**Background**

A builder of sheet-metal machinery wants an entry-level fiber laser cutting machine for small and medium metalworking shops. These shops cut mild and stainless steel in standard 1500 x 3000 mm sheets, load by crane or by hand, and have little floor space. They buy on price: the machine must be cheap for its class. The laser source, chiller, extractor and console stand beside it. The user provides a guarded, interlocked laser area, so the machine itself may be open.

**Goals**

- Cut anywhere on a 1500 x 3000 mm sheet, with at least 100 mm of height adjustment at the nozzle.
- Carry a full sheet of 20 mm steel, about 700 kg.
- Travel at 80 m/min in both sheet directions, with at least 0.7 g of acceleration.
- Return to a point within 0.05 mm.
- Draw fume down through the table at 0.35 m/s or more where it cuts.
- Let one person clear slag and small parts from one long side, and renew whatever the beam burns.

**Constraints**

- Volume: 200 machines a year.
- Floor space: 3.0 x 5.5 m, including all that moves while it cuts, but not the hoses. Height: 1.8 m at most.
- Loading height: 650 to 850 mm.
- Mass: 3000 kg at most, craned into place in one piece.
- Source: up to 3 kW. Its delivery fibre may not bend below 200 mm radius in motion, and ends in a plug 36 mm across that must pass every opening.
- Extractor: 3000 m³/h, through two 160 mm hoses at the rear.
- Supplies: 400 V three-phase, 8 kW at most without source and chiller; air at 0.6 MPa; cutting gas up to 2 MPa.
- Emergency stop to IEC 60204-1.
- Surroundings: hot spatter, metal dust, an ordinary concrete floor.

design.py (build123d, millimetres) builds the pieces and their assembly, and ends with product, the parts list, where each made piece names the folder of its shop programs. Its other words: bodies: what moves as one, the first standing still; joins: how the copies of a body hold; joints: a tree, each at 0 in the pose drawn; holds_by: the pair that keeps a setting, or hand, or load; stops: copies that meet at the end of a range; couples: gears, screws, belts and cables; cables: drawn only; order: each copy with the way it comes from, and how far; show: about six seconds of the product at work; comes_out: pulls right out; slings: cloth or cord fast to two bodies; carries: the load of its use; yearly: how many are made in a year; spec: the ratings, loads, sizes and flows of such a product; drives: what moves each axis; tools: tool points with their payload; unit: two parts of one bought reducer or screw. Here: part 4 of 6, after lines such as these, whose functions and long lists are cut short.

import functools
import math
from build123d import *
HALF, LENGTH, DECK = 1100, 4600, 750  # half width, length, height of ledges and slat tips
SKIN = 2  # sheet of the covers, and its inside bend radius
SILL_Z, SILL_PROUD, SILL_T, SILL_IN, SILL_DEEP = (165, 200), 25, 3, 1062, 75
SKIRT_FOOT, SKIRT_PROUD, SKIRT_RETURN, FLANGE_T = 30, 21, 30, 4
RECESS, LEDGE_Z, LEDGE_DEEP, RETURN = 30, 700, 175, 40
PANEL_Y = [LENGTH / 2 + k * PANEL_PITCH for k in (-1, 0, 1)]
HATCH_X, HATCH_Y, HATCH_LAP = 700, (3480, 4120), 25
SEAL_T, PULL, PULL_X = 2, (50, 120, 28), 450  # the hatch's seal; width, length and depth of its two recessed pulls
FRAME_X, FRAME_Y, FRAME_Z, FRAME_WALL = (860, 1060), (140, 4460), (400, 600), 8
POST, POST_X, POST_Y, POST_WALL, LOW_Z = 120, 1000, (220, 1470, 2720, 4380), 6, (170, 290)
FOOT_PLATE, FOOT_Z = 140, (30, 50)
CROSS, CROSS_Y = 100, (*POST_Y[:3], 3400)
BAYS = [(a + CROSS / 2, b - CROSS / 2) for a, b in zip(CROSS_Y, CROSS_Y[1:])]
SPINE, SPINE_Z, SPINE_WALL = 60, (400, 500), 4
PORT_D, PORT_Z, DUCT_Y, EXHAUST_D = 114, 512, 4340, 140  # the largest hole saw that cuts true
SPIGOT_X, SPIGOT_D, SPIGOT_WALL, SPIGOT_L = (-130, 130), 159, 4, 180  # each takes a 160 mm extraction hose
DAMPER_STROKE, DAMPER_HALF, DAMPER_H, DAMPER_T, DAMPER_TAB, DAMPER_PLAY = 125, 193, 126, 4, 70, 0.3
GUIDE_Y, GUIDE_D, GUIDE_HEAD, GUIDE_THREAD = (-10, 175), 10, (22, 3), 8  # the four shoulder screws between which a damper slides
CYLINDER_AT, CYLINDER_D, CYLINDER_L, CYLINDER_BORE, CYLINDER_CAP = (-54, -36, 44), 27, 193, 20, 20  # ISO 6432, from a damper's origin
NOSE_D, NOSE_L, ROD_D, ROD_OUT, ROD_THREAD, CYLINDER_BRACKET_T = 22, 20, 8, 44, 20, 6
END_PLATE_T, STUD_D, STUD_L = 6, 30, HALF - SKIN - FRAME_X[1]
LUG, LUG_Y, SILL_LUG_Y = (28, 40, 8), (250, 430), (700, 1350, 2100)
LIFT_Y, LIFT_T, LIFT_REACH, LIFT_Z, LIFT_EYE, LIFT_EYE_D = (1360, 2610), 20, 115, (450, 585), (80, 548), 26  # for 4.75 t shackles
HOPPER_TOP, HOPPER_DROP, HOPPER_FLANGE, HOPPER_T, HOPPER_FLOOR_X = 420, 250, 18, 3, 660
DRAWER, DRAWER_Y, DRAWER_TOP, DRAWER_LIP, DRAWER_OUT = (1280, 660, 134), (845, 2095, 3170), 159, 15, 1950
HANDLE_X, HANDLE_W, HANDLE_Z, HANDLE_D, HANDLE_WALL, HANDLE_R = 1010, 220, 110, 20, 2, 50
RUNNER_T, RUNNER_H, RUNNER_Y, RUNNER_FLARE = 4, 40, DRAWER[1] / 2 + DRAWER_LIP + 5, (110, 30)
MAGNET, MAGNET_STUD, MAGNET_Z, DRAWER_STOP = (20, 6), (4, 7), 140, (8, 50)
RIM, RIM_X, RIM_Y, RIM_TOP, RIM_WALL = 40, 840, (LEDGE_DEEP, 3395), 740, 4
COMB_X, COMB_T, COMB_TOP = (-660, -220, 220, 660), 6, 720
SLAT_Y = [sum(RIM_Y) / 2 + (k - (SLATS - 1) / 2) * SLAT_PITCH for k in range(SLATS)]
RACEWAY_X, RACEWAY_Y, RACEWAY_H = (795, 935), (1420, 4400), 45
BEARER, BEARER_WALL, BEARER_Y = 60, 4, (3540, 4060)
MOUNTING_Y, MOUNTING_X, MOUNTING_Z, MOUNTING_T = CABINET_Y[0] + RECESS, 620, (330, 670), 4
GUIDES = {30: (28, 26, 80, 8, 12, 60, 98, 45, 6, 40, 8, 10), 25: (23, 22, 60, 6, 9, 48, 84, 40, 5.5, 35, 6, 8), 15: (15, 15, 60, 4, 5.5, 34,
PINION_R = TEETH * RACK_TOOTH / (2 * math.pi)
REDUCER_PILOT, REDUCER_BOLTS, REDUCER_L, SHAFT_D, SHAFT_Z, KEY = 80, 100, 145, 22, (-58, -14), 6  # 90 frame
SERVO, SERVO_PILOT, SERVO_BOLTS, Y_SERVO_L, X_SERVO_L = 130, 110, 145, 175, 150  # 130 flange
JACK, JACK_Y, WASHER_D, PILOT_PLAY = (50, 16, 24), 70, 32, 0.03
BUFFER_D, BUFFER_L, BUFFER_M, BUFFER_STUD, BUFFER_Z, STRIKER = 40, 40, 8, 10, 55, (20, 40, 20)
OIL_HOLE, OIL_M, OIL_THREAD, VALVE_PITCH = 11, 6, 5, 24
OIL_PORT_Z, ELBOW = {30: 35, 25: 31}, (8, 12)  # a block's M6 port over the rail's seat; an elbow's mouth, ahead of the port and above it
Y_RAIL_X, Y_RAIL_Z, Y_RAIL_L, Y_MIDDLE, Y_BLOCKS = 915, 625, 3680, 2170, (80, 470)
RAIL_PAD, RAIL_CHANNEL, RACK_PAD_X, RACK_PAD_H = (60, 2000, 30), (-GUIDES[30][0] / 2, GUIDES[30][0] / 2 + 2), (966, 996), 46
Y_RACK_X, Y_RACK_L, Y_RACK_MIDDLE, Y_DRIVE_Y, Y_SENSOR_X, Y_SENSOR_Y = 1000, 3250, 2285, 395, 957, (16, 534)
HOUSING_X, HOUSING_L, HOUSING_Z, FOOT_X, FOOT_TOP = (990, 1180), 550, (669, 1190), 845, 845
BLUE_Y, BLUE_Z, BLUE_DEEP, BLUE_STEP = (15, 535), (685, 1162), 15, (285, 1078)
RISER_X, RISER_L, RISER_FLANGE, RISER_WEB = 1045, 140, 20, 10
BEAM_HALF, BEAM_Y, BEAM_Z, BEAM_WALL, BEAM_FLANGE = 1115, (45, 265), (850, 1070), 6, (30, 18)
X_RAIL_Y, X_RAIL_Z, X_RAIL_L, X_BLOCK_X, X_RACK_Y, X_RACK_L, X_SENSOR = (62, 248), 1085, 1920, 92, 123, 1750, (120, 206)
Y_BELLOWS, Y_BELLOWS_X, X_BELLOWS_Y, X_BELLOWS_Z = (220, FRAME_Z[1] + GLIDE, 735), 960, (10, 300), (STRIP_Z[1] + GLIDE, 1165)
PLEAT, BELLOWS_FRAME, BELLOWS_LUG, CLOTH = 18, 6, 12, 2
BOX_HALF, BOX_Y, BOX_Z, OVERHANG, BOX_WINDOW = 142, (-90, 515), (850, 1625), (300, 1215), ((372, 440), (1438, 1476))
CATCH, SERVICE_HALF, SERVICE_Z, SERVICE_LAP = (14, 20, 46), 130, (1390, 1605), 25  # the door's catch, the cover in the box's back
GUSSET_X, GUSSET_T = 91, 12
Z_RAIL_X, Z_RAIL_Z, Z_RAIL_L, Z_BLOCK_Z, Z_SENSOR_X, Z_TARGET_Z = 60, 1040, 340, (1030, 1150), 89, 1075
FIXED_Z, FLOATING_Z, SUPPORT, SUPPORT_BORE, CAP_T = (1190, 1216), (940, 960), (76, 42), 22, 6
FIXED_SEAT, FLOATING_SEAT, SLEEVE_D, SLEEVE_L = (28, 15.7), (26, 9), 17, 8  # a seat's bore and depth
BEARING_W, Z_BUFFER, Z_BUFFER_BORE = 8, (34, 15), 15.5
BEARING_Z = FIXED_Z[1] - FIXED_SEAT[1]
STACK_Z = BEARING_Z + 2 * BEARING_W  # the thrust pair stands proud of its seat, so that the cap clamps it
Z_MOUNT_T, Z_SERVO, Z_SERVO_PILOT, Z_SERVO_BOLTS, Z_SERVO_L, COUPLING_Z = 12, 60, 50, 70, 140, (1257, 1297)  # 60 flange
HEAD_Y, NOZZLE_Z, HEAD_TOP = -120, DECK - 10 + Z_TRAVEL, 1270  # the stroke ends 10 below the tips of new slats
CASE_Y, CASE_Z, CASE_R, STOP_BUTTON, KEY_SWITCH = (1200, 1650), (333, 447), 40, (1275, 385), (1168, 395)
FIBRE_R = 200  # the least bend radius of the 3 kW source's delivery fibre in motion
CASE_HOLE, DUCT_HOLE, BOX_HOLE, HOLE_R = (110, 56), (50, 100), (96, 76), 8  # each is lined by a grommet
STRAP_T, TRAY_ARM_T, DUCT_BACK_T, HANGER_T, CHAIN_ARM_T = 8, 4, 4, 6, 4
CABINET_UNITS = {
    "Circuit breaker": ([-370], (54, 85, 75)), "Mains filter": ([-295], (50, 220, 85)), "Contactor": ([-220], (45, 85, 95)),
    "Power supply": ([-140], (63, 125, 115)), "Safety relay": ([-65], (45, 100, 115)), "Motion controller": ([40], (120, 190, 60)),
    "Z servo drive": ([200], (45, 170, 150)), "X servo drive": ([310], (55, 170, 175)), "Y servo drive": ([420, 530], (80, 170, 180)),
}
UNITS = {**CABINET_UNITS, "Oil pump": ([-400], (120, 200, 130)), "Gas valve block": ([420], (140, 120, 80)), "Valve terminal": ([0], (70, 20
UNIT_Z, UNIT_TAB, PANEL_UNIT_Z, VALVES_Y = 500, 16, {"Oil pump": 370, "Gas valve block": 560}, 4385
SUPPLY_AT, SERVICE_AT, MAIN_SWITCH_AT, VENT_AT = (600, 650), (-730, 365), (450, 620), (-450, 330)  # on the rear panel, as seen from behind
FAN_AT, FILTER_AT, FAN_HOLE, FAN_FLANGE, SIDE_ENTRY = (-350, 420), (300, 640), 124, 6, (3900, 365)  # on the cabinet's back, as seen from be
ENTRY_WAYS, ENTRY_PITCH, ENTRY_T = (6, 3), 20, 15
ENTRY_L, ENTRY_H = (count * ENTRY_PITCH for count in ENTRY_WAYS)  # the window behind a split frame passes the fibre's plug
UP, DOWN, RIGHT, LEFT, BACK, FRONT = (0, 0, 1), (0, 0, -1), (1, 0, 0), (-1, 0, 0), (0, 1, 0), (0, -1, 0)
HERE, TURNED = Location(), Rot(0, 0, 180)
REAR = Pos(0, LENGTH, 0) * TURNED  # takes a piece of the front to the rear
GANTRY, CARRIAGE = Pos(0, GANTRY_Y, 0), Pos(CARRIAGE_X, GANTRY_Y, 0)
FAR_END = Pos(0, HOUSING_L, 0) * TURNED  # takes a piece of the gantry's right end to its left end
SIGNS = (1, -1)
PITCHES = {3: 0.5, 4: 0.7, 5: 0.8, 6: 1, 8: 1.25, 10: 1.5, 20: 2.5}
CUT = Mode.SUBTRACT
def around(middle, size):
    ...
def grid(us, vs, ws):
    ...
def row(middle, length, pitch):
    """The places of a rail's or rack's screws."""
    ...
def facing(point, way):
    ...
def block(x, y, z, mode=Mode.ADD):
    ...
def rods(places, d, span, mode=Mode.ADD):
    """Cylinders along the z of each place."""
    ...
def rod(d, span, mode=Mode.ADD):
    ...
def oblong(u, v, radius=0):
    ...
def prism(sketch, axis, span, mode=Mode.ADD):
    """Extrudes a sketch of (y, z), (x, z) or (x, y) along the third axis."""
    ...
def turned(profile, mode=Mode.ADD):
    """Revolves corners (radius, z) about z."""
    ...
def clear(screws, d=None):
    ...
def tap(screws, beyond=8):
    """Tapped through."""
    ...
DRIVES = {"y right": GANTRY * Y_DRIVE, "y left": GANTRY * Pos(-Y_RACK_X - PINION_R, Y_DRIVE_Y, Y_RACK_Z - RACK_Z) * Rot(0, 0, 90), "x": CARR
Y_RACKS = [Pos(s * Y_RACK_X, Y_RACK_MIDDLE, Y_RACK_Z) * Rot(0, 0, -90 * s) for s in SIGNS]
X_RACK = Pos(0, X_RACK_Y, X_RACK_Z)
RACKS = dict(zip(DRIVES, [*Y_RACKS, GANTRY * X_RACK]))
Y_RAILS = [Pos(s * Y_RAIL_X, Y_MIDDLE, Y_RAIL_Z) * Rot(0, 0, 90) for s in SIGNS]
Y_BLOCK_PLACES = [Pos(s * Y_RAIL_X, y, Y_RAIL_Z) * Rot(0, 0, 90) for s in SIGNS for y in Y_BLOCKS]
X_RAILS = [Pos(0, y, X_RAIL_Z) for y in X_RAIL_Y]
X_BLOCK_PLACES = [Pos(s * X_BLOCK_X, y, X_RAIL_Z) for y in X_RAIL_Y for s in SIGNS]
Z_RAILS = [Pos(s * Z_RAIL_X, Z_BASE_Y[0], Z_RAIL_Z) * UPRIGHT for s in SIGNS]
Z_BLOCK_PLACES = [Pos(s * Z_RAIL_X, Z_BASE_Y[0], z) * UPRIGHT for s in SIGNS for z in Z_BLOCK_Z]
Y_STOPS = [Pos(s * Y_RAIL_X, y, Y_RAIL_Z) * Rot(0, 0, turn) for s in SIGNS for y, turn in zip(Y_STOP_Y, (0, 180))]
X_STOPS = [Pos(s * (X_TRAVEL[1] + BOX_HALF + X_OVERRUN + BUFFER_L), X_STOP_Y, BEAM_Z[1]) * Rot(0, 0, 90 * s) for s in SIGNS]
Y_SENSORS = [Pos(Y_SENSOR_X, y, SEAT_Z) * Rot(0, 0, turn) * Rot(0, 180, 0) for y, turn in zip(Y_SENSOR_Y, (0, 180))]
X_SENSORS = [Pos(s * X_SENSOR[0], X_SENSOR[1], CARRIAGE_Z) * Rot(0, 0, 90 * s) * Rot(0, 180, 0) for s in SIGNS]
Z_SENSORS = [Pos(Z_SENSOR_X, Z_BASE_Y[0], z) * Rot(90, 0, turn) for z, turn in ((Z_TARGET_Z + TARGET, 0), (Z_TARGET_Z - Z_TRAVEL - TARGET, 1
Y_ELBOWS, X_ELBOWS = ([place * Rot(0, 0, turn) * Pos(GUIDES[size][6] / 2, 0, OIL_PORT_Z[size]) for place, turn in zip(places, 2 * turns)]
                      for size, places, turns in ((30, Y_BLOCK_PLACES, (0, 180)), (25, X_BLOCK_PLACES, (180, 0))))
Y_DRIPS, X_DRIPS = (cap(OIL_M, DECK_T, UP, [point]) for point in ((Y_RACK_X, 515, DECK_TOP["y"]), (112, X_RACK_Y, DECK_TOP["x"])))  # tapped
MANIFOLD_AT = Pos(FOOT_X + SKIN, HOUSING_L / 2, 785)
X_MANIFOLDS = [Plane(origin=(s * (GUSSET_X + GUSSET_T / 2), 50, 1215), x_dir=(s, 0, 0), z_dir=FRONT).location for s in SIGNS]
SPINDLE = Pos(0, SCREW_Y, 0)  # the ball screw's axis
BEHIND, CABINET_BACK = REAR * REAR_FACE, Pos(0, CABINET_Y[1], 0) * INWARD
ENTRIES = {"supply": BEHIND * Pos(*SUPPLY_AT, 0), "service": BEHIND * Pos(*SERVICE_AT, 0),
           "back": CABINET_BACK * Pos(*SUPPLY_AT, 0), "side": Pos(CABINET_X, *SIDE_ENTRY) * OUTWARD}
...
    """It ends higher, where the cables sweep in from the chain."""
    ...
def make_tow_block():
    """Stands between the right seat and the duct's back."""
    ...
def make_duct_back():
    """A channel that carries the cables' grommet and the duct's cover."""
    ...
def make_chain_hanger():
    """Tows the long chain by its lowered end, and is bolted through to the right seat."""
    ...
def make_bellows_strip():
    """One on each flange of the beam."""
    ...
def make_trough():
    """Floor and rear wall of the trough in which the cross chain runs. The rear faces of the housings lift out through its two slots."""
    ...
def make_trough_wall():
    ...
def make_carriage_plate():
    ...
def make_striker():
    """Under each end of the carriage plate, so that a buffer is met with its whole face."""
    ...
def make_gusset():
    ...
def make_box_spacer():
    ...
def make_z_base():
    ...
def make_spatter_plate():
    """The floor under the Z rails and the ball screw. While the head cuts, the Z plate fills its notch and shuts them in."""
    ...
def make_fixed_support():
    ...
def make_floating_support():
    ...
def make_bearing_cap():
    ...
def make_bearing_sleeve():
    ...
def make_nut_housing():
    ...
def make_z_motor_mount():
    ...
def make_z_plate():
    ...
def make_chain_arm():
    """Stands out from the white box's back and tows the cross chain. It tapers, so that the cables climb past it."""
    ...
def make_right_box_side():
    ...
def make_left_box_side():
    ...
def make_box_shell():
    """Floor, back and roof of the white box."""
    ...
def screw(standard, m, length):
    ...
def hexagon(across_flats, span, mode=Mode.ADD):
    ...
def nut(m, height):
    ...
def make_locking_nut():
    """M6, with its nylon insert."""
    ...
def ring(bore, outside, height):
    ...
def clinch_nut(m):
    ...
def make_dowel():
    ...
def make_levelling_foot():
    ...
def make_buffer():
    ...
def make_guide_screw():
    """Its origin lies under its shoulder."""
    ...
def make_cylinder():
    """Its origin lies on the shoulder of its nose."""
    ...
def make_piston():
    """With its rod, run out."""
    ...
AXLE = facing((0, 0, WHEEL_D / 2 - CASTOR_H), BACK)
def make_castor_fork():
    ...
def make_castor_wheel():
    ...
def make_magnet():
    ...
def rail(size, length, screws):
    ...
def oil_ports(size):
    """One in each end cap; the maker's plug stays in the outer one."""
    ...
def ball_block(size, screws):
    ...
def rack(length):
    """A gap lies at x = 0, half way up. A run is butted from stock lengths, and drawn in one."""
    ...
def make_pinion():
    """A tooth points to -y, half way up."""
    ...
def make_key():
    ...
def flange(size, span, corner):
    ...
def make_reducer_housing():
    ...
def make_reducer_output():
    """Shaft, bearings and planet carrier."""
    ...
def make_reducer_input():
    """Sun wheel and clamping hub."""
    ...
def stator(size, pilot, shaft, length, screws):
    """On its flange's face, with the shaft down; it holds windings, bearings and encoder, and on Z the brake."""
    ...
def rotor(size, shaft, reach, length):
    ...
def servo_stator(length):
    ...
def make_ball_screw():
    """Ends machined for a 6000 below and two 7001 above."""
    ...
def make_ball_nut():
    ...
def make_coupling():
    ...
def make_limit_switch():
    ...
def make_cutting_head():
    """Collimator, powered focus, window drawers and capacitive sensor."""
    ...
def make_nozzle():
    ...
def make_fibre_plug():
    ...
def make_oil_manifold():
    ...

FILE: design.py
def make_oil_elbow():
    """Its thread points to -x, and its mouth up."""
    with BuildPart() as part:
        block((0, ELBOW[0] + 5), around(0, 10), around(0, 10))
        rods([facing((0, 0, 0), LEFT)], OIL_M, (0, OIL_THREAD))
        rods([(ELBOW[0], 0, 0)], 9, (0, ELBOW[1]))
        rods([(ELBOW[0], 0, 0)], 4, (0, ELBOW[1]), CUT)
        rods([facing((ELBOW[0], 0, 0), LEFT)], 2.5, (0, ELBOW[0] + OIL_THREAD), CUT)
    return part.part


def make_oil_union():
    with BuildPart() as part:
        hexagon(10, (0, ELBOW[1]))
        rod(OIL_M, (-OIL_THREAD, 0))
        rod(4, (2, ELBOW[1]), CUT)
        Hole(2.5 / 2)
    return part.part


def make_hatch_seal():
    with BuildPart() as part:
        prism(oblong(around(0, 2 * HATCH_X), HATCH_Y, 10), "z", (DECK, HATCH_Z[0]))
        hatch_opening((DECK, HATCH_Z[0]))
        clear(HATCH_SCREWS)
    return part.part


def make_hatch_pull():
    """A closed dish, a third of it covered by its grip."""
    with BuildPart() as part:
        width, length, depth = PULL
        prism(oblong(around(0, width + 20), around(0, length + 40), 10), "z", (0, SKIN))
        prism(oblong(around(0, width), around(0, length), 8), "z", (-depth, 0))
        prism(oblong(around(0, width - 4), around(0, length - 4), 6), "z", (SKIN - depth, -SKIN), CUT)
        prism(oblong((2 - width / 2, width / 2 - 16), around(0, length - 4), 6), "z", (-SKIN, SKIN), CUT)
        clear(PULL_SCREWS)
    return part.part


def make_catch():
    """The magnet's housing and its keeper are of one size."""
    with BuildPart() as part:
        prism(oblong(around(0, CATCH[1]), around(0, CATCH[2]), 2), "x", (-CATCH[0], 0))
        tap(CATCH_SCREWS, 2)
    return part.part


def grommet(hole, wall):
    """Lines an oblong hole in a wall below z = 0; its lip springs out behind."""
    with BuildPart() as part:
        for out, span in ((4, (0, 2)), (0, (-wall, 0)), (0.8, (-wall - 1.5, -wall))):
            prism(oblong(*[around(0, size + 2 * out) for size in hole], HOLE_R + out), "z", span)
        prism(oblong(*[around(0, size - 5) for size in hole], HOLE_R - 2.5), "z", (-wall - 1.5, 2), CUT)
    return part.part


def unit(width, height, depth):
    """A unit on its back plate, with its terminal strips."""
    with BuildPart() as part:
        block(around(0, width), (0, 3), around(0, height + 2 * UNIT_TAB))
        block(around(0, width), (3, depth - 10), around(0, height))
        for s in SIGNS:
            block(around(0, width - 8), (depth - 10, depth), around(s * height / 4, height / 3))
        clear(unit_screws(height))
    return part.part


def make_entry_plate():
    """Its two halves close round the cables; each way takes a grommet of its cable's size, or a blank."""
    with BuildPart() as part:
        prism(oblong(around(0, ENTRY_L + 50), around(0, ENTRY_H + 24), 6), "z", (0, ENTRY_T))
        rods(grid(row(0, ENTRY_L, ENTRY_PITCH), row(0, ENTRY_H, ENTRY_PITCH), [0]), 16, (0, ENTRY_T), CUT)
        clear(ENTRY_SCREWS)
    return part.part


def make_main_switch():
    with BuildPart() as part:
        flange(68, (0, 6), 5)
        rod(50, (-60, 0))
        rod(48, (6, 14))
        prism(oblong(around(0, 12), around(0, 50), 5), "z", (14, 32))
        clear(MAIN_SWITCH_SCREWS.at(Pos(-MAIN_SWITCH_AT[0], -MAIN_SWITCH_AT[1], 0)))
    return part.part


def make_filter():
    with BuildPart() as part:
        flange(150, (0, FAN_FLANGE), 6)
        rod(FAN_HOLE - 2, (-14, 0))
        for y in row(0, 100, 10):
            block(around(0, 2 * math.sqrt(56 ** 2 - (abs(y) + 3) ** 2)), around(y, 6), (0, FAN_FLANGE), CUT)
        clear(FAN_SCREWS)
    return part.part


def make_fan():
    with BuildPart() as part:
        add(make_filter())
        rod(FAN_HOLE - 2, (-42, -14))
        rod(116, (-42, -14), CUT)
        rod(45, (-36, -14))
    return part.part


def control(head):
    """A 22 mm control on the face of its panel, with a threaded barrel and its contacts behind."""
    with BuildPart() as part:
        turned([(0, -42), (9, -42), (9, -18), (11, -18), (11, 0), (15, 0), (15, 6), *head])
    return part.part


def make_stop_button():
    return control([(10, 6), (10, 14), (22, 14), (22, 26, 8), (0, 26)])


def make_key_switch():
    with BuildPart() as part:
        add(control([(12, 12), (0, 12)]))
        prism(oblong(around(0, 22), (12, 38), 5), "y", around(0, 2.5))
        block(around(0, 8), around(0, 2.5), (10, 20))
    return part.part


# ================================================================ parts list
PIECES, MAKERS, COPIES = {}, {}, {}
FRAMES = {"gantry": GANTRY, "carriage": CARRIAGE, "head": CARRIAGE, "door": CARRIAGE, "z screw": CARRIAGE}
STEEL, SHEET, ALLOY, LIGHT_SHEET = "mild steel S235", "steel DC01", "aluminium 6061-T6", "aluminium 5052-H32"
WHITE, BLUE, BLACK, GREY, DARK, ZINC, BARE = "#f1f0f2 paint", "#1279b8 paint", "#1b1b1d paint", "#a9a9b0 paint", "#2a2a2e paint", "zinc steel", "#6b625d steel"


def use(name, body, places):
    """Places are given in the frame of the body's unit."""
    COPIES.setdefault(name, []).extend((body, FRAMES.get(body, HERE) * place) for place in places)


def made(name, maker, material, finish, body=None, places=(HERE,), **facts):
    PIECES[name], MAKERS[name] = {"folder": maker.__name__.removeprefix("make_"), "material": material, "finish": finish, **facts}, maker
    if body:
        use(name, body, places)


def bought(name, maker, what, body=None, places=(HERE,), **facts):
    PIECES[name], MAKERS[name] = {"bought": what, **facts}, maker
    if body:
        use(name, body, places)


def fasten(name, body, screws):
    bought(name, functools.partial(screw, screws.standard, screws.m, screws.length), f"{screws.standard} M{screws.m}x{screws.length}", body, screws.places())


def clinch(name, body, screws, grip):
    """The nuts for these screws, behind grip of other pieces and their own sheet."""
    bought(name, functools.partial(clinch_nut, screws.m), f"CLINCH M{screws.m}", body, [p * Rot(180, 0, 0) for p in screws.places(grip + SKIN)])


def stud(m, length):
    """The thread of a bought piece's stud, which points to -z."""
    return [{"male": True, "d": m, "pitch": PITCHES[m], "from": (0, 0, 0), "to": (0, 0, -length)}]


def either_end(places):
    return [end * place for end in (HERE, REAR) for place in places]


def flipped(*point):
    """A flat piece of the right side, turned over to the left."""
    return [Pos(*point), Pos(-point[0], *point[1:]) * Rot(0, 180, 0)]


def along_x(places):
    return [place * Rot(0, 90, 0) for place in places]


# bed frame
LOW, TALL = sum(LOW_Z) / 2, sum(SKIRT_Z) / 2
FEET = [Pos(s * POST_X, y, 0) for s in SIGNS for y in POST_Y]
SIDE_PANELS = [Pos(0, y, 0) * turn for turn in (HERE, TURNED) for y in PANEL_Y]
GUIDE_THREADS = [GUIDE_SCREWS.at(*DAMPERS[k::2]).threads(0, FRAME_WALL) for k in (0, 1)]
made("Right side tube", make_right_side_tube, STEEL, BLACK, "bed",
     threads=GUIDE_THREADS[0] + Y_TARGETS.threads(*[Y_TARGETS.seats[0][0].Z - FRAME_Z[1] + depth for depth in (0, FRAME_WALL)]))
made("Left side tube", make_left_side_tube, STEEL, BLACK, "bed", threads=GUIDE_THREADS[1])
made("Post", make_post, STEEL, BLACK, "bed", [foot * Pos(0, 0, FOOT_Z[1]) for foot in FEET])
made("Foot plate", make_foot_plate, STEEL, BLACK, "bed", [foot * Pos(0, 0, FOOT_Z[0]) for foot in FEET])
made("Low tube", make_low_tube, STEEL, BLACK, "bed", [Pos(s * POST_X, (a + b) / 2, LOW) for s in SIGNS for a, b in zip(POST_Y[:2], POST_Y[1:])])
made("Long low tube", make_long_low_tube, STEEL, BLACK, "bed", [Pos(s * POST_X, sum(POST_Y[2:]) / 2, LOW) for s in SIGNS])
made("Low cross tube", make_low_cross_tube, STEEL, BLACK, "bed", [Pos(0, y, LOW) * Rot(0, 0, 90) for y in POST_Y])
made("End tube", make_end_tube, STEEL, BLACK, "bed", [Pos(0, y, 0) for y in CROSS_Y[::3]])
made("Cross tube", make_cross_tube, STEEL, BLACK, "bed", [Pos(0, y, 0) for y in CROSS_Y[1:3]])
made("Cross duct", make_cross_duct, STEEL, BLACK, "bed", [Pos(0, DUCT_Y, 0)])
made("Spigot", make_spigot, STEEL, BLACK, "bed", [facing((x, DUCT_Y + (FRAME_X[1] - FRAME_X[0]) / 2, sum(FRAME_Z) / 2), BACK) for x in SPIGOT_X])
made("Spine", make_spine, STEEL, BLACK, "bed", [Pos(0, sum(bay) / 2, 0) for bay in BAYS[:2]])
made("Short spine", make_short_spine, STEEL, BLACK, "bed", [Pos(0, sum(BAYS[2]) / 2, 0)])
made("Tube end plate", make_tube_end_plate, STEEL, BLACK, "bed", either_end([Pos(s * Y_BELLOWS_X, FRAME_Y[0] - END_PLATE_T / 2, 0) * turn for s, turn in zip(SIGNS, (HERE, TURNED))]))
made("Rail pad", make_rail_pad, STEEL, BLACK, "bed", [Pos(s * Y_RAIL_X, y, FRAME_Z[1]) * turn for s, turn in zip(SIGNS, (HERE, TURNED)) for y in around(Y_MIDDLE, RAIL_PAD[1])])
made("Rack pad", make_rack_pad, STEEL, BLACK, "bed", [Pos(s * Y_RACK_X, y, FRAME_Z[1]) * turn for s, turn in zip(SIGNS, (HERE, TURNED)) for y in around(Y_RACK_MIDDLE, Y_RACK_L / 2)])
made("Stud", make_stud, STEEL, BLACK, "bed", PANEL_SCREWS.at(*SIDE_PANELS).places(SKIN + STUD_L) + EARTH_SCREWS["frame"].places(SKIN + STUD_L))
LUGS = [(y, SKIRT_Z[1] - FLANGE_T) for y in LUG_Y] + [(y, SKIRT_Z[1]) for y in SILL_LUG_Y]
LUG_PLACES = either_end([Pos(s * FRAME_X[1], y, z) * turn for s, turn in zip(SIGNS, (HERE, TURNED)) for y, z in LUGS])
made("Sill lug", make_sill_lug, STEEL, BLACK, "bed", LUG_PLACES)
made("Lifting lug", make_lifting_lug, STEEL, BLACK, "bed", [Pos(s * FRAME_X[0], y, 0) * turn for s, turn in zip(SIGNS, (HERE, TURNED)) for y in LIFT_Y])
made("Bearer", make_bearer, STEEL, BLACK, "bed", [Pos(0, y, 0) for y in BEARER_Y])
HOPPER_X = (FRAME_X[0] + SPINE / 2) / 2
made("Hopper end", make_hopper_end, STEEL, DARK, "bed", [Pos(s * HOPPER_X, y, HOPPER_TOP) * turn for s, a, b in CELLS for y, turn in ((a, HERE), (b, TURNED))])
HOPPER_SIDES = [Pos(s * x, (a + b) / 2, HOPPER_TOP) * Rot(0, 0, s * turn) for s, a, b in CELLS for x, turn in ((FRAME_X[0], 90), (SPINE / 2, -90))]
made("Hopper side", make_hopper_side, STEEL, DARK, "bed", HOPPER_SIDES[:8])
made("Short hopper side", make_short_hopper_side, STEEL, DARK, "bed", HOPPER_SIDES[8:])
STATIONS = [Pos(0, y, 0) for y in DRAWER_Y]
made("Runner", make_runner, STEEL, BLACK, "bed", [station * Pos(0, 0, LOW_Z[0] - RUNNER_H / 2) * Rot(turn, 0, 0) for station in STATIONS for turn in (0, 180)])
made("Hopper floor", make_hopper_floor, STEEL, BLACK, "bed", STATIONS[:2])
made("Short hopper floor", make_short_hopper_floor, STEEL, BLACK, "bed", STATIONS[2:])
made("Drawer stop", make_drawer_stop, STEEL, BLACK, "bed", STATIONS)
made("Raceway", make_raceway, STEEL, BLACK, "bed", [HERE, Pos(0, (RACEWAY_Y[1] - RACEWAY_Y[0]) / 2, 0)])
made("Cross guard", make_cross_guard, STEEL, BARE, "bed", [Pos(0, y, 0) for y in CROSS_Y[1:3]])
made("Spine guard", make_spine_guard, STEEL, BARE, "bed", [Pos(0, sum(bay) / 2, 0) for bay in BAYS[:2]])
made("Short spine guard", make_short_spine_guard, STEEL, BARE, "bed", [Pos(0, sum(BAYS[2]) / 2, 0)])
bought("Levelling foot", make_levelling_foot, "levelling foot M20 x 96, pad 100, 30 kN", "bed", FEET, material="steel", finish="blackened steel", grams=850,
       threads=[{"male": True, "d": 20, "pitch": 2.5, "from": (0, 0, 110), "to": (0, 0, 14)}])
bought("Foot lock nut", functools.partial(nut, 20, 10), "ISO4035 M20", "bed", [foot * Pos(0, 0, FOOT_Z[0] - 10) for foot in FEET])

# drawers
bought("Drawer magnet", make_magnet, "pot magnet 20 x 6 with M4 stud, 30 N", "bed", MAGNET_SEAT.at(*STATIONS).places(), material="steel", finish=ZINC, grams=15, threads=stud(*MAGNET_STUD))
CASTOR, WHEELS = "rigid castor 125 x 32, 155 high, plate 100 x 80, cast iron wheel on roller bearings, 150 kg", {}
for k, station in enumerate(STATIONS, 1):
    body, drawer = f"drawer {k}", station * Pos(0, 0, DRAWER_Z)
    castors = [drawer * turn * castor for turn in (HERE, TURNED) for castor in CASTORS]
    made("Drawer", make_drawer, SHEET, DARK, body, [drawer])
    made("Drawer end", make_drawer_end, STEEL, DARK, body, [drawer, drawer * TURNED])
    made("Drawer handle", make_drawer_handle, STEEL, DARK, body, [station * Pos(-DRAWER[0] / 2, 0, HANDLE_Z)])
    bought("Castor fork", make_castor_fork, CASTOR, body, castors, material="steel", finish="black paint", grams=480)
    fasten("Castor screw", body, CASTOR_SCREWS.at(*castors))
    for j, castor in enumerate(castors, 1):
        WHEELS[f"{body} wheel {j}"] = body, castor * AXLE
        bought("Castor wheel", make_castor_wheel, CASTOR, f"{body} wheel {j}", [castor * AXLE], material="cast iron", finish="black paint", grams=1200)

# fume dampers
AIR_CYLINDER, ROD_END = f"pneumatic cylinder ISO 6432, bore {CYLINDER_BORE}, stroke {DAMPER_STROKE}, double acting, with two push-in elbows that throttle its exhaust", -ROD_OUT - DAMPER_STROKE
CYLINDERS = [damper * CYLINDER for damper in DAMPERS]
made("Cylinder bracket", make_cylinder_bracket, STEEL, BLACK, "bed", DAMPERS)
bought("Guide screw", make_guide_screw, "shoulder screw M6, shoulder 10 x 4.6, flat head 22", "bed", GUIDE_SCREWS.at(*DAMPERS).places(),
       material="stainless steel 304", finish="stainless steel", grams=14, threads=stud(GUIDE_SCREWS.m, GUIDE_THREAD))
NOSE = {"male": True, "d": NOSE_D, "pitch": 1.5, "from": (0, 0, -NOSE_L), "to": (0, 0, 0)}
bought("Damper cylinder", make_cylinder, AIR_CYLINDER, "bed", CYLINDERS, material="aluminium", finish="aluminium", grams=210, threads=[NOSE])
bought("Cylinder nut", functools.partial(nut, NOSE_D, 8), "nose nut M22 x 1.5 of an ISO 6432 cylinder", "bed", [place * Pos(0, 0, -CYLINDER_BRACKET_T - 8) for place in CYLINDERS],
       material="steel", finish=ZINC, grams=16, threads=[{**NOSE, "male": False, "from": (0, 0, 0), "to": (0, 0, 8)}])
for k, (damper, cylinder) in enumerate(zip(DAMPERS, CYLINDERS), 1):
    made("Damper", make_damper, STEEL, ZINC, f"damper {k}", [damper])
    bought("Damper piston", make_piston, AIR_CYLINDER, f"damper {k}", [cylinder], material="stainless steel 304", finish="stainless steel", grams=100,
           threads=[{"male": True, "d": ROD_D, "pitch": PITCHES[ROD_D], "from": (0, 0, ROD_END), "to": (0, 0, ROD_END + ROD_THREAD)}])
    bought("Rod nut", functools.partial(nut, ROD_D, 4), "ISO4035 M8", f"damper {k}", [cylinder * Pos(0, 0, y - DAMPER_HALF - CYLINDER_AT[1]) for y in (0, -DAMPER_T - 4)])

# slat table
TABLE_Y = sum(RIM_Y) / 2
made("Side rim", make_side_rim, STEEL, GREY, "bed", [Pos(s * (RIM_X - RIM / 2), TABLE_Y, 0) for s in SIGNS])
made("Front rim", make_front_rim, STEEL, GREY, "bed", [Pos(0, RIM_Y[0] + RIM / 2, 0)])
made("Rear rim", make_rear_rim, STEEL, GREY, "bed", [Pos(0, RIM_Y[1] - RIM / 2, 0)])
made("Table lug", make_table_lug, STEEL, GREY, "bed", [Pos(s * p.X, p.Y, FRAME_Z[1]) * turn for s, turn in zip(SIGNS, (HERE, TURNED)) for p, _ in TABLE_SCREWS.seats])
made("Comb holder", make_comb_holder, STEEL, GREY, "bed", [Pos(0, RIM_Y[0] + RIM, 0), Pos(0, RIM_Y[1] - RIM, 0) * TURNED])
made("Comb", make_comb, STEEL, BARE, "bed", [Pos(x, TABLE_Y, 0) for x in COMB_X])
made("Slat", make_slat, STEEL, BARE, "bed", [Pos(0, y, DECK) for y in SLAT_Y])
fasten("Table screw", "bed", TABLE_SCREWS.both())

# covers of the bed
made("Window post", make_window_post, SHEET, WHITE, "bed")
made("Corner post", make_corner_post, SHEET, WHITE, "bed", [REAR])
made("Left corner post", make_left_corner_post, SHEET, WHITE, "bed", [HERE, REAR])
made("Post cap", make_post_cap, SHEET, WHITE, "bed", either_end(flipped(0, 0, DECK - SKIN / 2)))
made("Post foot", make_post_foot, STEEL, WHITE, "bed", either_end([Pos(0, sum(LUG_Y) / 2, SILL_Z[1]) * turn for turn in (HERE, TURNED)]))
made("End sill", make_end_sill, STEEL, BLUE, "bed", [HERE, REAR])
made("End band", make_end_band, STEEL, BLUE, "bed", [HERE, REAR])
made("Side band", make_side_band, STEEL, BLUE, "bed", [HERE, REAR])
made("Left side band", make_left_side_band, STEEL, BLUE, "bed", [HERE, REAR])
made("Corner skirt", make_corner_skirt, SHEET, WHITE, "bed", either_end(flipped(0, 0, TALL)))
made("Skirt flange", make_skirt_flange, STEEL, WHITE, "bed", either_end(flipped(0, 0, SKIRT_Z[1] - FLANGE_T / 2)))
made("End skirt", make_end_skirt, SHEET, WHITE, "bed", [HERE, REAR])
made("Front panel", make_front_panel, SHEET, BLUE, "bed")
made("Ledge", make_ledge, SHEET, BLUE, "bed")
made("Accent", make_accent, SHEET, WHITE, "bed")
made("Accent stud", make_accent_stud, STEEL, WHITE, "bed", ACCENT_SCREWS.places(RECESS))
made("Rear panel", make_rear_panel, SHEET, WHITE, "bed", [REAR])
made("Rear ledge", make_ledge, SHEET, WHITE, "bed", [REAR])
made("Cable panel", make_cable_panel, SHEET, WHITE, "bed", SIDE_PANELS[:1])
made("Side panel", make_side_panel, SHEET, WHITE, "bed", SIDE_PANELS[1:])
made("Rear deck", make_rear_deck, SHEET, WHITE, "bed")
made("Hatch", make_hatch, SHEET, DARK, "bed")
bought("Hatch seal", make_hatch_seal, "self-adhesive EPDM sealing strip 25 x 2, punched for the screws", "bed", material="rubber EPDM", finish="black rubber")
bought("Hatch pull", make_hatch_pull, "recessed pull 120 x 50, closed, with its seal", "bed", PULLS, material="PA6", finish="black plastic", grams=60)
fasten("Pull screw", "bed", PULL_SCREWS.at(*PULLS))
BRACKETS = [Pos(0, y, 0) for y in BRACKET_Y]
OWN_SCREWS = PANEL_SCREWS.on_seats([(p, w) for p, w in PANEL_SCREWS.at(*SIDE_PANELS).seats if p.X < 0 or round(p.Y) not in BRACKET_Y])
fasten("Side panel screw", "bed", OWN_SCREWS)
for name, screws in (("Corner screw", CORNER_SCREWS.both()), ("Band screw", SILL_SCREWS.both()), ("Skirt screw", SKIRT_SCREW.both()),
                     ("Panel foot screw", PANEL_FOOT_SCREWS), ("Panel end screw", PANEL_END_SCREWS.both())):
    fasten(name, "bed", screws.at(HERE, REAR))
fasten("Accent screw", "bed", ACCENT_SCREWS)
fasten("Ledge screw", "bed", LEDGE_SCREWS)
fasten("Deck screw", "bed", DECK_SCREWS)
fasten("Hatch screw", "bed", HATCH_SCREWS)
for name, screws, grip in (("Post nut", PANEL_END_SCREWS.both().at(HERE, REAR), SKIN), ("Skirt nut", PANEL_FOOT_SCREWS.at(HERE, REAR), SKIN + SILL_T),
                           ("Ledge nut", LEDGE_SCREWS.at(HERE, REAR), RIM), ("Hatch nut", HATCH_SCREWS, SKIN + SEAL_T), ("Pull nut", PULL_SCREWS.at(*PULLS), SKIN),
                           ("Case nut", CASE_SCREWS + LID_SCREWS, SKIN)):
    clinch(name, "bed", screws, grip)

# chain tray and case
made("Front tray", make_front_tray, SHEET, WHITE, "bed")
made("Rear tray", make_rear_tray, SHEET, WHITE, "bed")
made("Tray bracket", make_tray_bracket, STEEL, WHITE, "bed", BRACKETS)
made("Tray arm", make_tray_arm, STEEL, WHITE, "bed", BRACKETS)
made("Case base", make_case_base, SHEET, BLUE, "bed")
made("Case wall", make_case_wall, SHEET, BLUE, "bed")
made("Case lid", make_case_lid, SHEET, BLUE, "bed")
fasten("Bracket screw", "bed", BRACKET_SCREWS.at(*BRACKETS))
fasten("Tray screw", "bed", TRAY_SCREWS.at(*BRACKETS))
bought("Tray nut", make_locking_nut, "ISO7040 M6", "bed", [p * Rot(180, 0, 0) for p in TRAY_SCREWS.at(*BRACKETS).places(SKIN + TRAY_ARM_T)])
fasten("Case screw", "bed", CASE_SCREWS)
fasten("Lid screw", "bed", LID_SCREWS)
CONTROLS = [facing((x, CASE_Y[0], z), FRONT) for x, z in (STOP_BUTTON, KEY_SWITCH)]
BARREL = {"male": True, "d": 22, "pitch": 1.5, "from": (0, 0, 0), "to": (0, 0, -18)}
bought("Stop button", make_stop_button, "emergency stop button 22 mm, two NC contacts 24 V 2 A", "bed", CONTROLS[:1], material="PC", finish="#b0485a plastic", grams=70, threads=[BARREL])
bought("Key switch", make_key_switch, "key switch 22 mm 24 V 2 A, laser enable", "bed", CONTROLS[1:], material="PC", finish="black plastic", grams=80, threads=[BARREL])
bought("Ring nut", functools.partial(ring, 22, 30, 6), "ring nut M22 x 1.5 of a panel control", "bed", [place * Pos(0, 0, -SKIN - 6) for place in CONTROLS],
       material="PA6", finish="black plastic", grams=3, threads=[{**BARREL, "male": False, "from": (0, 0, 0), "to": (0, 0, 6)}])

# cabinet and services
made("Cabinet shell", make_cabinet_shell, SHEET, WHITE, "bed")
made("Right cabinet side", make_right_cabinet_side, SHEET, WHITE, "bed")
made("Left cabinet side", make_left_cabinet_side, SHEET, WHITE, "bed")
made("Cabinet stud", make_accent_stud, STEEL, WHITE, "bed", MOUNTING_SCREWS.places(MOUNTING_T + RECESS - SKIN) + EARTH_SCREWS["cabinet"].places(RECESS))
fasten("Cabinet screw", "bed", CABINET_SCREWS)
made("Mounting plate", make_mounting_plate, "galvanised steel DX51D", ZINC, "bed")
fasten("Mounting screw", "bed", MOUNTING_SCREWS)
for screws in EARTH_SCREWS.values():
    bought("Earth terminal", functools.partial(ring, 6.4, 16, SKIN), "ring terminal M6 for the protective earth, with its toothed washer", "bed", screws.places(SKIN), material="copper", finish="tin", grams=3)
    fasten("Earth screw", "bed", screws)
for screws, sheet in BONDS.values():
    fasten("Bond screw", "bed", screws)
    bought("Bond terminal", functools.partial(ring, 4.3, 9, 1), "ring terminal M4 for an earth lead, with its toothed washer", "bed", screws.places(sheet + 1), material="copper", finish="tin", grams=0.4)
    bought("Bond nut", functools.partial(nut, 4, 3.2), "ISO4032 M4", "bed", [p * Rot(180, 0, 0) for p in screws.places(sheet + 1)])
for name, what, grams, finish in (
        ("Oil pump", "timed lubrication pump 24 V 20 W with 1.5 l tank", 2200, "#d9c98a plastic"),
        ("Gas valve block", "assist gas block: two solenoid valves 2.5 MPa, a proportional valve 0-1 MPa for the oxygen, and a check valve 2.5 MPa at the end of each branch, 24 V 12 W", 1800, "aluminium"),
        ("Valve terminal", "pneumatic valve terminal, six 5/2 solenoid valves with regulator, 0.6 MPa, 24 V 6 W", 900, "aluminium"),
        ("Circuit breaker", "three-pole circuit breaker (fuse) 400 V 16 A", 380, "light grey plastic"),
        ("Mains filter", "three-phase mains filter 400 V 30 A", 1200, "aluminium"),
        ("Contactor", "safety contactor 400 V 25 A, coil 24 V 5 W", 530, "dark grey plastic"),
        ("Power supply", "power supply 400 V to 24 V 10 A 240 W", 1100, "aluminium"),
        ("Safety relay", "two-channel safety relay 24 V 3 W, with instant contacts and contacts delayed by 0.5 s", 300, "yellow plastic"),
        ("Motion controller", "laser motion controller with height control and focus driver, 24 V 25 W", 900, "black paint"),
        ("Z servo drive", "servo amplifier 400 V 400 W 1.6 A, 4.9 A peak, with STO, quick-stop input and brake output", 1100, "dark grey plastic"),
        ("X servo drive", "servo amplifier 400 V 1 kW 3.5 A, 11 A peak, with STO, quick-stop input, braking resistor and dynamic brake", 1700, "dark grey plastic"),
        ("Y servo drive", "servo amplifier 400 V 1.5 kW 5.4 A, 16 A peak, with STO, quick-stop input, braking resistor and dynamic brake", 2000, "dark grey plastic")):
    bought(name, functools.partial(unit, *UNITS[name][1]), what, "bed", UNIT_PLACES[name], material="PC-ABS V0", finish=finish, grams=grams)
fasten("Unit screw", "bed", screws_of(*CABINET_UNITS))
fasten("Panel unit screw", "bed", screws_of(*PANEL_UNIT_Z))
fasten("Valve screw", "bed", screws_of("Valve terminal"))
bought("Entry plate", make_entry_plate, "split cable entry frame IP54 with 18 strain-relief grommets", "bed", ENTRIES.values(), material="PA6", finish="black plastic", grams=190)

bought("Main switch", make_main_switch, "lockable main switch, three-pole 400 V 32 A, in an IP54 shroud with glands", "bed", [BEHIND * Pos(*MAIN_SWITCH_AT, 0)], material="PA6 V0", finish="red plastic", grams=260)
bought("Fan", make_fan, "filter fan 120 mm IP54, 24 V 6 W, with guard", "bed", FAN_PLACES[:1], material="ABS V0", finish="light grey plastic", grams=450)
bought("Exhaust filter", make_filter, "exhaust filter 120 mm IP54", "bed", FAN_PLACES[1:], material="ABS V0", finish="light grey plastic", grams=130)
fasten("Entry screw", "bed", ENTRY_SCREWS.at(*ENTRIES.values()))
fasten("Rear panel screw", "bed", MAIN_SWITCH_SCREWS.at(BEHIND))
fasten("Fan screw", "bed", FAN_SCREWS.at(*FAN_PLACES))
clinch("Entry nut", "bed", ENTRY_SCREWS.at(*ENTRIES.values()), ENTRY_T)
clinch("Rear panel nut", "bed", MAIN_SWITCH_SCREWS.at(BEHIND), 6)
clinch("Rear panel nut", "bed", screws_of(*PANEL_UNIT_Z), 3)
clinch("Fan nut", "bed", FAN_SCREWS.at(*FAN_PLACES), FAN_FLANGE)

# guides, stops and switches
for axis, size, length, fixed, moving, rails, blocks, rail_set, block_set, kilos, grams in (
        ("Y", 30, Y_RAIL_L, "bed", "gantry", Y_RAILS, Y_BLOCK_PLACES, Y_RAIL_SCREWS, Y_BLOCK_SCREWS, 4.47, 880),
        ("X", 25, X_RAIL_L, "gantry", "carriage", X_RAILS, X_BLOCK_PLACES, X_RAIL_SCREWS, X_BLOCK_SCREWS, 3.21, 510),
        ("Z", 15, Z_RAIL_L, "carriage", "head", Z_RAILS, Z_BLOCK_PLACES, Z_RAIL_SCREWS, Z_BLOCK_SCREWS, 1.45, 180)):
    what, grip = f"linear guide HGH{size}CA, rail {length} with two sealed ball blocks", block_set.seats[0][0].Z - GUIDES[size][7]
    bought(f"{axis} rail", functools.partial(rail, size, length, rail_set), what, fixed, rails, material="hardened steel", finish="steel", grams=round(kilos * length))
    bought(f"{axis} block", functools.partial(ball_block, size, block_set), what, moving, blocks, material="hardened steel", finish="steel", grams=grams,
           threads=block_set.threads(grip, grip + GUIDES[size][11]) + (oil_ports(size).threads(0, OIL_THREAD + 2) if size in OIL_PORT_Z else []))
    fasten(f"{axis} rail screw", fixed, rail_set.at(*rails))
    fasten(f"{axis} block screw", moving, block_set.at(*blocks))
made("Stop", make_stop, STEEL, ZINC)
bought("Buffer", make_buffer, "polyurethane buffer 40 x 40 with M8 stud, 8 kN at half its length", material="rubber PU", finish="black rubber", grams=70, threads=stud(BUFFER_M, BUFFER_STUD))
for body, stops, targets, floor in (("bed", Y_STOPS, Y_TARGETS, FRAME_Z[1]), ("gantry", X_STOPS, X_TARGETS, BEAM_Z[1])):
    use("Stop", body, stops)
    use("Buffer", body, [stop * facing((0, 0, BUFFER_Z), BACK) for stop in stops])
    fasten("Stop screw", body, STOP_SCREWS.at(*stops))
    fasten("Y target" if body == "bed" else "X target", body, targets)
    bought("Target nut", functools.partial(nut, 8, 6.8), "ISO4032 M8", body, [Pos(p.X, p.Y, floor) for p, _ in targets.seats])
fasten("Z target", "head", Z_TARGET)
for body, places in (("gantry", Y_SENSORS), ("carriage", X_SENSORS + Z_SENSORS)):
    bought("Limit switch", make_limit_switch, "inductive limit switch, shielded, SN04 housing, range 4 mm, 24 V 10 mA, three-wire", body, places, material="ABS", finish="#e0a020 plastic", grams=45)
    fasten("Switch screw", body, SENSOR_SCREWS.at(*places))

# the three rack drives
RACK_SET, REDUCER = "helical rack set, module 2, hardened and ground, with pinion of 30 teeth", "planetary reducer 90 frame, 5:1, 100 N m, with a clamp hub for the motor"
bought("Y rack", functools.partial(rack, Y_RACK_L), RACK_SET, "bed", Y_RACKS, material="hardened steel", finish="steel", grams=13200)
bought("X rack", functools.partial(rack, X_RACK_L), RACK_SET, "gantry", [X_RACK], material="hardened steel", finish="steel", grams=7100)
fasten("Y rack screw", "bed", rack_screws(Y_RACK_L).at(*Y_RACKS))
fasten("X rack screw", "gantry", rack_screws(X_RACK_L).at(X_RACK))
made("Motor plate", make_motor_plate, ALLOY, "aluminium")
made("Jack block", make_jack_block, STEEL, "blackened steel")
made("Pinion washer", make_pinion_washer, STEEL, "blackened steel")
for drive, place in DRIVES.items():
    body, axis = ("carriage", "X") if drive == "x" else ("gantry", "Y")
    local, length, power = FRAMES[body].inverse() * place, X_SERVO_L if axis == "X" else Y_SERVO_L, "1 kW 4.8 N m" if axis == "X" else "1.5 kW 7.2 N m"
    rolled = place * Rot(0, 0, -math.degrees((RACKS[drive].inverse() * place).position.X / PINION_R))
    motor, raised = f"AC servo motor 130 flange, 400 V {power} 2000 rpm, 23-bit absolute encoder", Pos(0, 0, REDUCER_L)
    use("Motor plate", body, [local])
    use("Jack block", body, [local])
    use("Pinion washer", f"{drive} pinion", [rolled])
    bought("Pinion", make_pinion, RACK_SET, f"{drive} pinion", [rolled], material="hardened steel", finish="steel", grams=680)
    bought("Key", make_key, "parallel key DIN 6885 6 x 6 x 36", f"{drive} pinion", [rolled], material="steel", finish="steel", grams=10)
    bought("Reducer housing", make_reducer_housing, REDUCER, body, [local], material="aluminium", finish="aluminium", grams=2400,
           threads=REDUCER_SCREWS.threads(5.5, 19) + SERVO_SCREWS.threads(12, 28))
    bought("Reducer output", make_reducer_output, REDUCER, f"{drive} pinion", [rolled], material="hardened steel", finish="steel", grams=1200, threads=PINION_SCREW.threads(5, 23))
    bought("Reducer input", make_reducer_input, REDUCER, f"{drive} rotor", [place], material="hardened steel", finish="steel", grams=400)
    bought(f"{axis} servo stator", functools.partial(servo_stator, length), motor, body, [local * raised], material="aluminium", finish="black paint", grams=30 * length)
    bought(f"{axis} servo rotor", functools.partial(rotor, SERVO, SHAFT_D, 55, length), motor, f"{drive} rotor", [place * raised], material="steel", finish="steel", grams=12 * length)
    bought("Clamp washer", functools.partial(ring, 8.4, 16, 1.6), "ISO7089 M8", body, CLAMP_SCREWS.at(local).places(1.6))
    bought("Jack nut", functools.partial(nut, 6, 5.2), "ISO4032 M6", body, JACK_SCREW.at(local).places(JACK_SCREW.seats[0][0].Y - JACK_Y - JACK[1]))
    for name, screws in (("Reducer screw", REDUCER_SCREWS), ("Servo screw", SERVO_SCREWS), ("Clamp screw", CLAMP_SCREWS), ("Jack block screw", JACK_BLOCK_SCREWS), ("Jack screw", JACK_SCREW)):
        fasten(name, body, screws.at(local))
    fasten("Pinion screw", f"{drive} pinion", PINION_SCREW.at(rolled))

# gantry
ENDS = [HERE, FAR_END]
made("Right seat", make_right_seat, ALLOY, "aluminium", "gantry")
made("Left seat", make_left_seat, ALLOY, "aluminium", "gantry")
made("Riser", make_riser, ALLOY, "aluminium", "gantry", [Pos(s * RISER_X, 0, 0) for s in SIGNS])
made("Beam", make_beam, ALLOY, "aluminium", "gantry")
made("Beam end plate", make_beam_end_plate, STEEL, ZINC, "gantry", BEAM_ENDS)
made("Trough arm", make_trough_arm, ALLOY, "aluminium", "gantry", ARMS)
made("Trough", make_trough, LIGHT_SHEET, WHITE, "gantry")
made("Trough wall", make_trough_wall, LIGHT_SHEET, WHITE, "gantry")
made("Bellows strip", make_bellows_strip, LIGHT_SHEET, BLUE, "gantry", BEAM_ENDS)
made("Right housing hood", make_right_housing_hood, SHEET, WHITE, "gantry")
made("Housing hood", make_housing_hood, SHEET, WHITE, "gantry", [FAR_END])
made("Housing face", make_housing_face, SHEET, WHITE, "gantry", [end * Pos(0, y, 0) for end in ENDS for y in (0, HOUSING_L - SKIN)])
made("Foot cover", make_foot_cover, SHEET, WHITE, "gantry", ENDS)
made("Right blue panel", make_right_blue_panel, SHEET, BLUE, "gantry")
made("Left blue panel", make_left_blue_panel, SHEET, BLUE, "gantry", [FAR_END])
BLUE_SETS = BLUE_SCREWS["right"] + BLUE_SCREWS["left"].at(FAR_END)
made("Panel boss", make_panel_boss, STEEL, BLUE, "gantry", BLUE_SETS.places(BLUE_DEEP))
made("Duct hood", make_duct_hood, SHEET, BLUE, "gantry")
made("Duct cheek", make_duct_cheek, SHEET, BLUE, "gantry")
made("Rear duct cheek", make_rear_duct_cheek, SHEET, BLUE, "gantry")
made("Tow block", make_tow_block, STEEL, ZINC, "gantry")
made("Duct back", make_duct_back, STEEL, BLUE, "gantry")
made("Chain hanger", make_chain_hanger, STEEL, WHITE, "gantry")
bought("Dowel", make_dowel, f"ISO2338 {DOWEL_D}x{DOWEL_L}", "gantry", [Pos(s * RISER_X, DOWEL_AT[1], DOWEL_AT[2] - DOWEL_L / 2) for s in SIGNS])
bought("Beam washer", functools.partial(ring, 8.4, 16, 1.6), "ISO7089 M8", "gantry", BEAM_SCREWS.both().places(1.6))
for body, elbows, drips in (("gantry", Y_ELBOWS, Y_DRIPS), ("carriage", X_ELBOWS, X_DRIPS)):
    bought("Oil elbow", make_oil_elbow, "push-in swivel elbow M6 for 4 mm oil tube, with its seal", body, elbows, material="brass", finish="brass", grams=11,
           threads=[{**stud(OIL_M, OIL_THREAD)[0], "to": (-OIL_THREAD, 0, 0)}])
    bought("Oil union", make_oil_union, "push-in union M6 for 4 mm oil tube, with its seal", body, drips.both().places(), material="brass", finish="brass", grams=7, threads=stud(OIL_M, OIL_THREAD))
for body, places in (("gantry", [end * MANIFOLD_AT for end in ENDS]), ("carriage", X_MANIFOLDS)):
    bought("Oil manifold", make_oil_manifold, "oil distributor with three metering valves", body, places, material="brass", finish="brass", grams=240,
           threads=manifold_screws(0, 16).threads(0, 16))
for name, screws, grip in (("Face nut", front_and_rear(FACE_BELLOWS_SCREWS), BELLOWS_FRAME), ("Foot cover nut", front_and_rear(FACE_FOOT_SCREWS), SKIN)):
    clinch(name, "gantry", screws.at(*ENDS), grip)
clinch("Hood nut", "gantry", BLUE_SETS, BLUE_DEEP)
for name, screws in (("Riser screw", RISER_SCREWS.both()), ("Beam screw", BEAM_SCREWS.both()), ("Beam end screw", BEAM_END_SCREWS.both()), ("Strip screw", STRIP_SCREWS.at(*BEAM_ENDS)),
                     ("Arm screw", ARM_SCREWS.at(*ARMS)), ("Trough screw", TROUGH_SCREWS.at(*ARMS)), ("Face screw", front_and_rear(FACE_SEAT_SCREWS).both()),
                     ("Foot cover screw", front_and_rear(FACE_FOOT_SCREWS).both()), ("Manifold screw", MANIFOLD_SCREWS.both()), ("Blue panel screw", BLUE_SETS),
                     ("Duct screw", DUCT_SCREWS), ("Hanger screw", HANGER_SCREWS)):
    fasten(name, "gantry", screws)

# carriage and Z unit
made("Carriage plate", make_carriage_plate, ALLOY, "aluminium", "carriage")
made("Gusset", make_gusset, ALLOY, "aluminium", "carriage", [Pos(s * GUSSET_X, 0, 0) for s in SIGNS])
made("Z base", make_z_base, ALLOY, "aluminium", "carriage")
made("Spatter plate", make_spatter_plate, SHEET, ZINC, "carriage")
made("Striker", make_striker, STEEL, ZINC, "carriage", [Pos(s * (BOX_HALF - STRIKER[0] / 2), 0, 0) for s in SIGNS])
made("Fixed support", make_fixed_support, ALLOY, "aluminium", "carriage", [SPINDLE])
made("Floating support", make_floating_support, ALLOY, "aluminium", "carriage", [SPINDLE])
made("Bearing cap", make_bearing_cap, STEEL, "blackened steel", "carriage", [SPINDLE])
made("Z motor mount", make_z_motor_mount, ALLOY, "aluminium", "carriage", [Z_SERVO_PLACE])
made("Chain arm", make_chain_arm, STEEL, ZINC, "carriage")
made("Box spacer", make_box_spacer, ALLOY, "aluminium", "carriage", BOX_STAY_SCREW.both().places(BOX_HALF - GUSSET_X - GUSSET_T / 2))
made("Bearing sleeve", make_bearing_sleeve, "steel C45", "blackened steel", "z screw", [SPINDLE * Pos(0, 0, STACK_Z)])
made("Nut housing", make_nut_housing, ALLOY, "aluminium", "head", [SPINDLE])
made("Z plate", make_z_plate, ALLOY, "aluminium", "head")
BALL_SCREW, Z_MOTOR = "ball screw 1610, C5, with flanged nut and wipers", "AC servo motor 60 flange, 400 V 400 W 1.27 N m 3000 rpm, with 24 V brake and absolute encoder"
bought("Ball screw", make_ball_screw, BALL_SCREW, "z screw", [SPINDLE], material="hardened steel", finish="steel", grams=430,
       threads=[{"male": True, "d": 12, "pitch": 1, "from": (0, 0, FIXED_Z[1] + 18), "to": (0, 0, FIXED_Z[1] + 5)}])
bought("Ball nut", make_ball_nut, BALL_SCREW, "head", [SPINDLE], material="hardened steel", finish="steel", grams=220)
THRUST_PLACES, STEADY_PLACE = [SPINDLE * Pos(0, 0, BEARING_Z + z) for z in (0, BEARING_W)], SPINDLE * Pos(0, 0, FLOATING_Z[1] - BEARING_W)
for name, body, bore, outside, grams in (("Thrust bearing outer", "carriage", 17.2, 28, 14), ("Thrust bearing inner", "z screw", 12, 17.1, 7)):
    bought(name, functools.partial(ring, bore, outside, BEARING_W), "angular contact ball bearing 7001, 12 x 28 x 8", body, THRUST_PLACES, material="bearing steel 100Cr6", finish="steel", grams=grams)
bought("Steady bearing outer", functools.partial(ring, 15.2, 26, BEARING_W), "BEARING 6000", "carriage", [STEADY_PLACE])
bought("Steady bearing inner", functools.partial(ring, 10, 15.1, BEARING_W), "BEARING 6000", "z screw", [STEADY_PLACE])
bought("Bearing nut", functools.partial(nut, 12, 8), "bearing lock nut M12 x 1 with a radial set screw", "z screw", [SPINDLE * Pos(0, 0, STACK_Z + SLEEVE_L)],
       material="steel", finish="blackened steel", grams=10, threads=[{"male": False, "d": 12, "pitch": 1, "from": (0, 0, 0), "to": (0, 0, 8)}])
bought("Z buffer", functools.partial(ring, Z_BUFFER_BORE, *Z_BUFFER), "polyurethane stop ring 34 x 15, a push fit on a 16 mm screw", "z screw",
       [SPINDLE * Pos(0, 0, z) for z in (FIXED_Z[0] - 0.5 - Z_BUFFER[1], FLOATING_Z[1] + 0.5)], material="rubber PU", finish="black rubber", grams=12)
bought("Coupling", make_coupling, "disc coupling 30 x 40 with clamp hubs, bores 10 and 14", "z screw", [SPINDLE], material="aluminium", finish="aluminium", grams=60)
bought("Z servo stator", functools.partial(stator, Z_SERVO, Z_SERVO_PILOT, 14, Z_SERVO_L, Z_SERVO_SCREWS), Z_MOTOR, "carriage", [Z_SERVO_PLACE], material="aluminium", finish="black paint", grams=1350)
bought("Z servo rotor", functools.partial(rotor, Z_SERVO, 14, 30, Z_SERVO_L), Z_MOTOR, "z screw", [Z_SERVO_PLACE], material="steel", finish="steel", grams=400)
bought("Cutting head", make_cutting_head, "autofocus laser cutting head 3 kW, f 125, 24 V 30 W, with height sensor", "head", material="aluminium", finish="aluminium", grams=4000,
       threads=[{"male": False, "d": 14, "pitch": 1, "from": (0, HEAD_Y, NOZZLE_Z + 17), "to": (0, HEAD_Y, NOZZLE_Z + 25)}])
bought("Nozzle", make_nozzle, "cutting nozzle 28 mm, orifice 1.5", "head", [Pos(0, HEAD_Y, NOZZLE_Z)], material="copper", finish="copper", grams=45,
       threads=[{"male": True, "d": 14, "pitch": 1, "from": (0, 0, 17), "to": (0, 0, 23)}])
bought("Fibre plug", make_fibre_plug, f"water-cooled QBH plug of the laser source's delivery fibre (least bend radius {FIBRE_R} mm in motion), with its bayonet clamp ring", "head", [Pos(0, HEAD_Y, HEAD_TOP)], material="stainless steel 304", finish="stainless steel", grams=350)
for name, screws in (("Z base screw", Z_BASE_SCREWS), ("Gusset foot screw", GUSSET_FOOT_SCREWS.both()), ("Gusset face screw", GUSSET_FACE_SCREWS.both()),
                     ("Support screw", FIXED_SCREWS + FLOATING_SCREWS), ("Bearing cap screw", BEARING_CAP_SCREWS), ("Z mount screw", Z_MOUNT_SCREWS),
                     ("Z servo screw", Z_SERVO_SCREWS.at(Z_SERVO_PLACE)), ("Chain arm screw", CHAIN_ARM_SCREWS), ("Box screw", BOX_SCREWS.both()),
                     ("Box stay screw", BOX_STAY_SCREW.both()), ("Cap screw", CAP_SCREWS), ("Service screw", SERVICE_SCREWS), ("X manifold screw", X_MANIFOLD_SCREWS),
                     ("Striker screw", STRIKER_SCREWS.both()), ("Spatter screw", SPATTER_SCREWS)):
    fasten(name, "carriage", screws)
for name, screws in (("Nut screw", NUT_SCREWS), ("Nut housing screw", NUT_HOUSING_SCREWS), ("Head screw", HEAD_SCREWS)):
    fasten(name, "head", screws)

# Z box
made("Right box side", make_right_box_side, LIGHT_SHEET, WHITE, "carriage")
made("Left box side", make_left_box_side, LIGHT_SHEET, WHITE, "carriage")
made("Box shell", make_box_shell, LIGHT_SHEET, WHITE, "carriage")
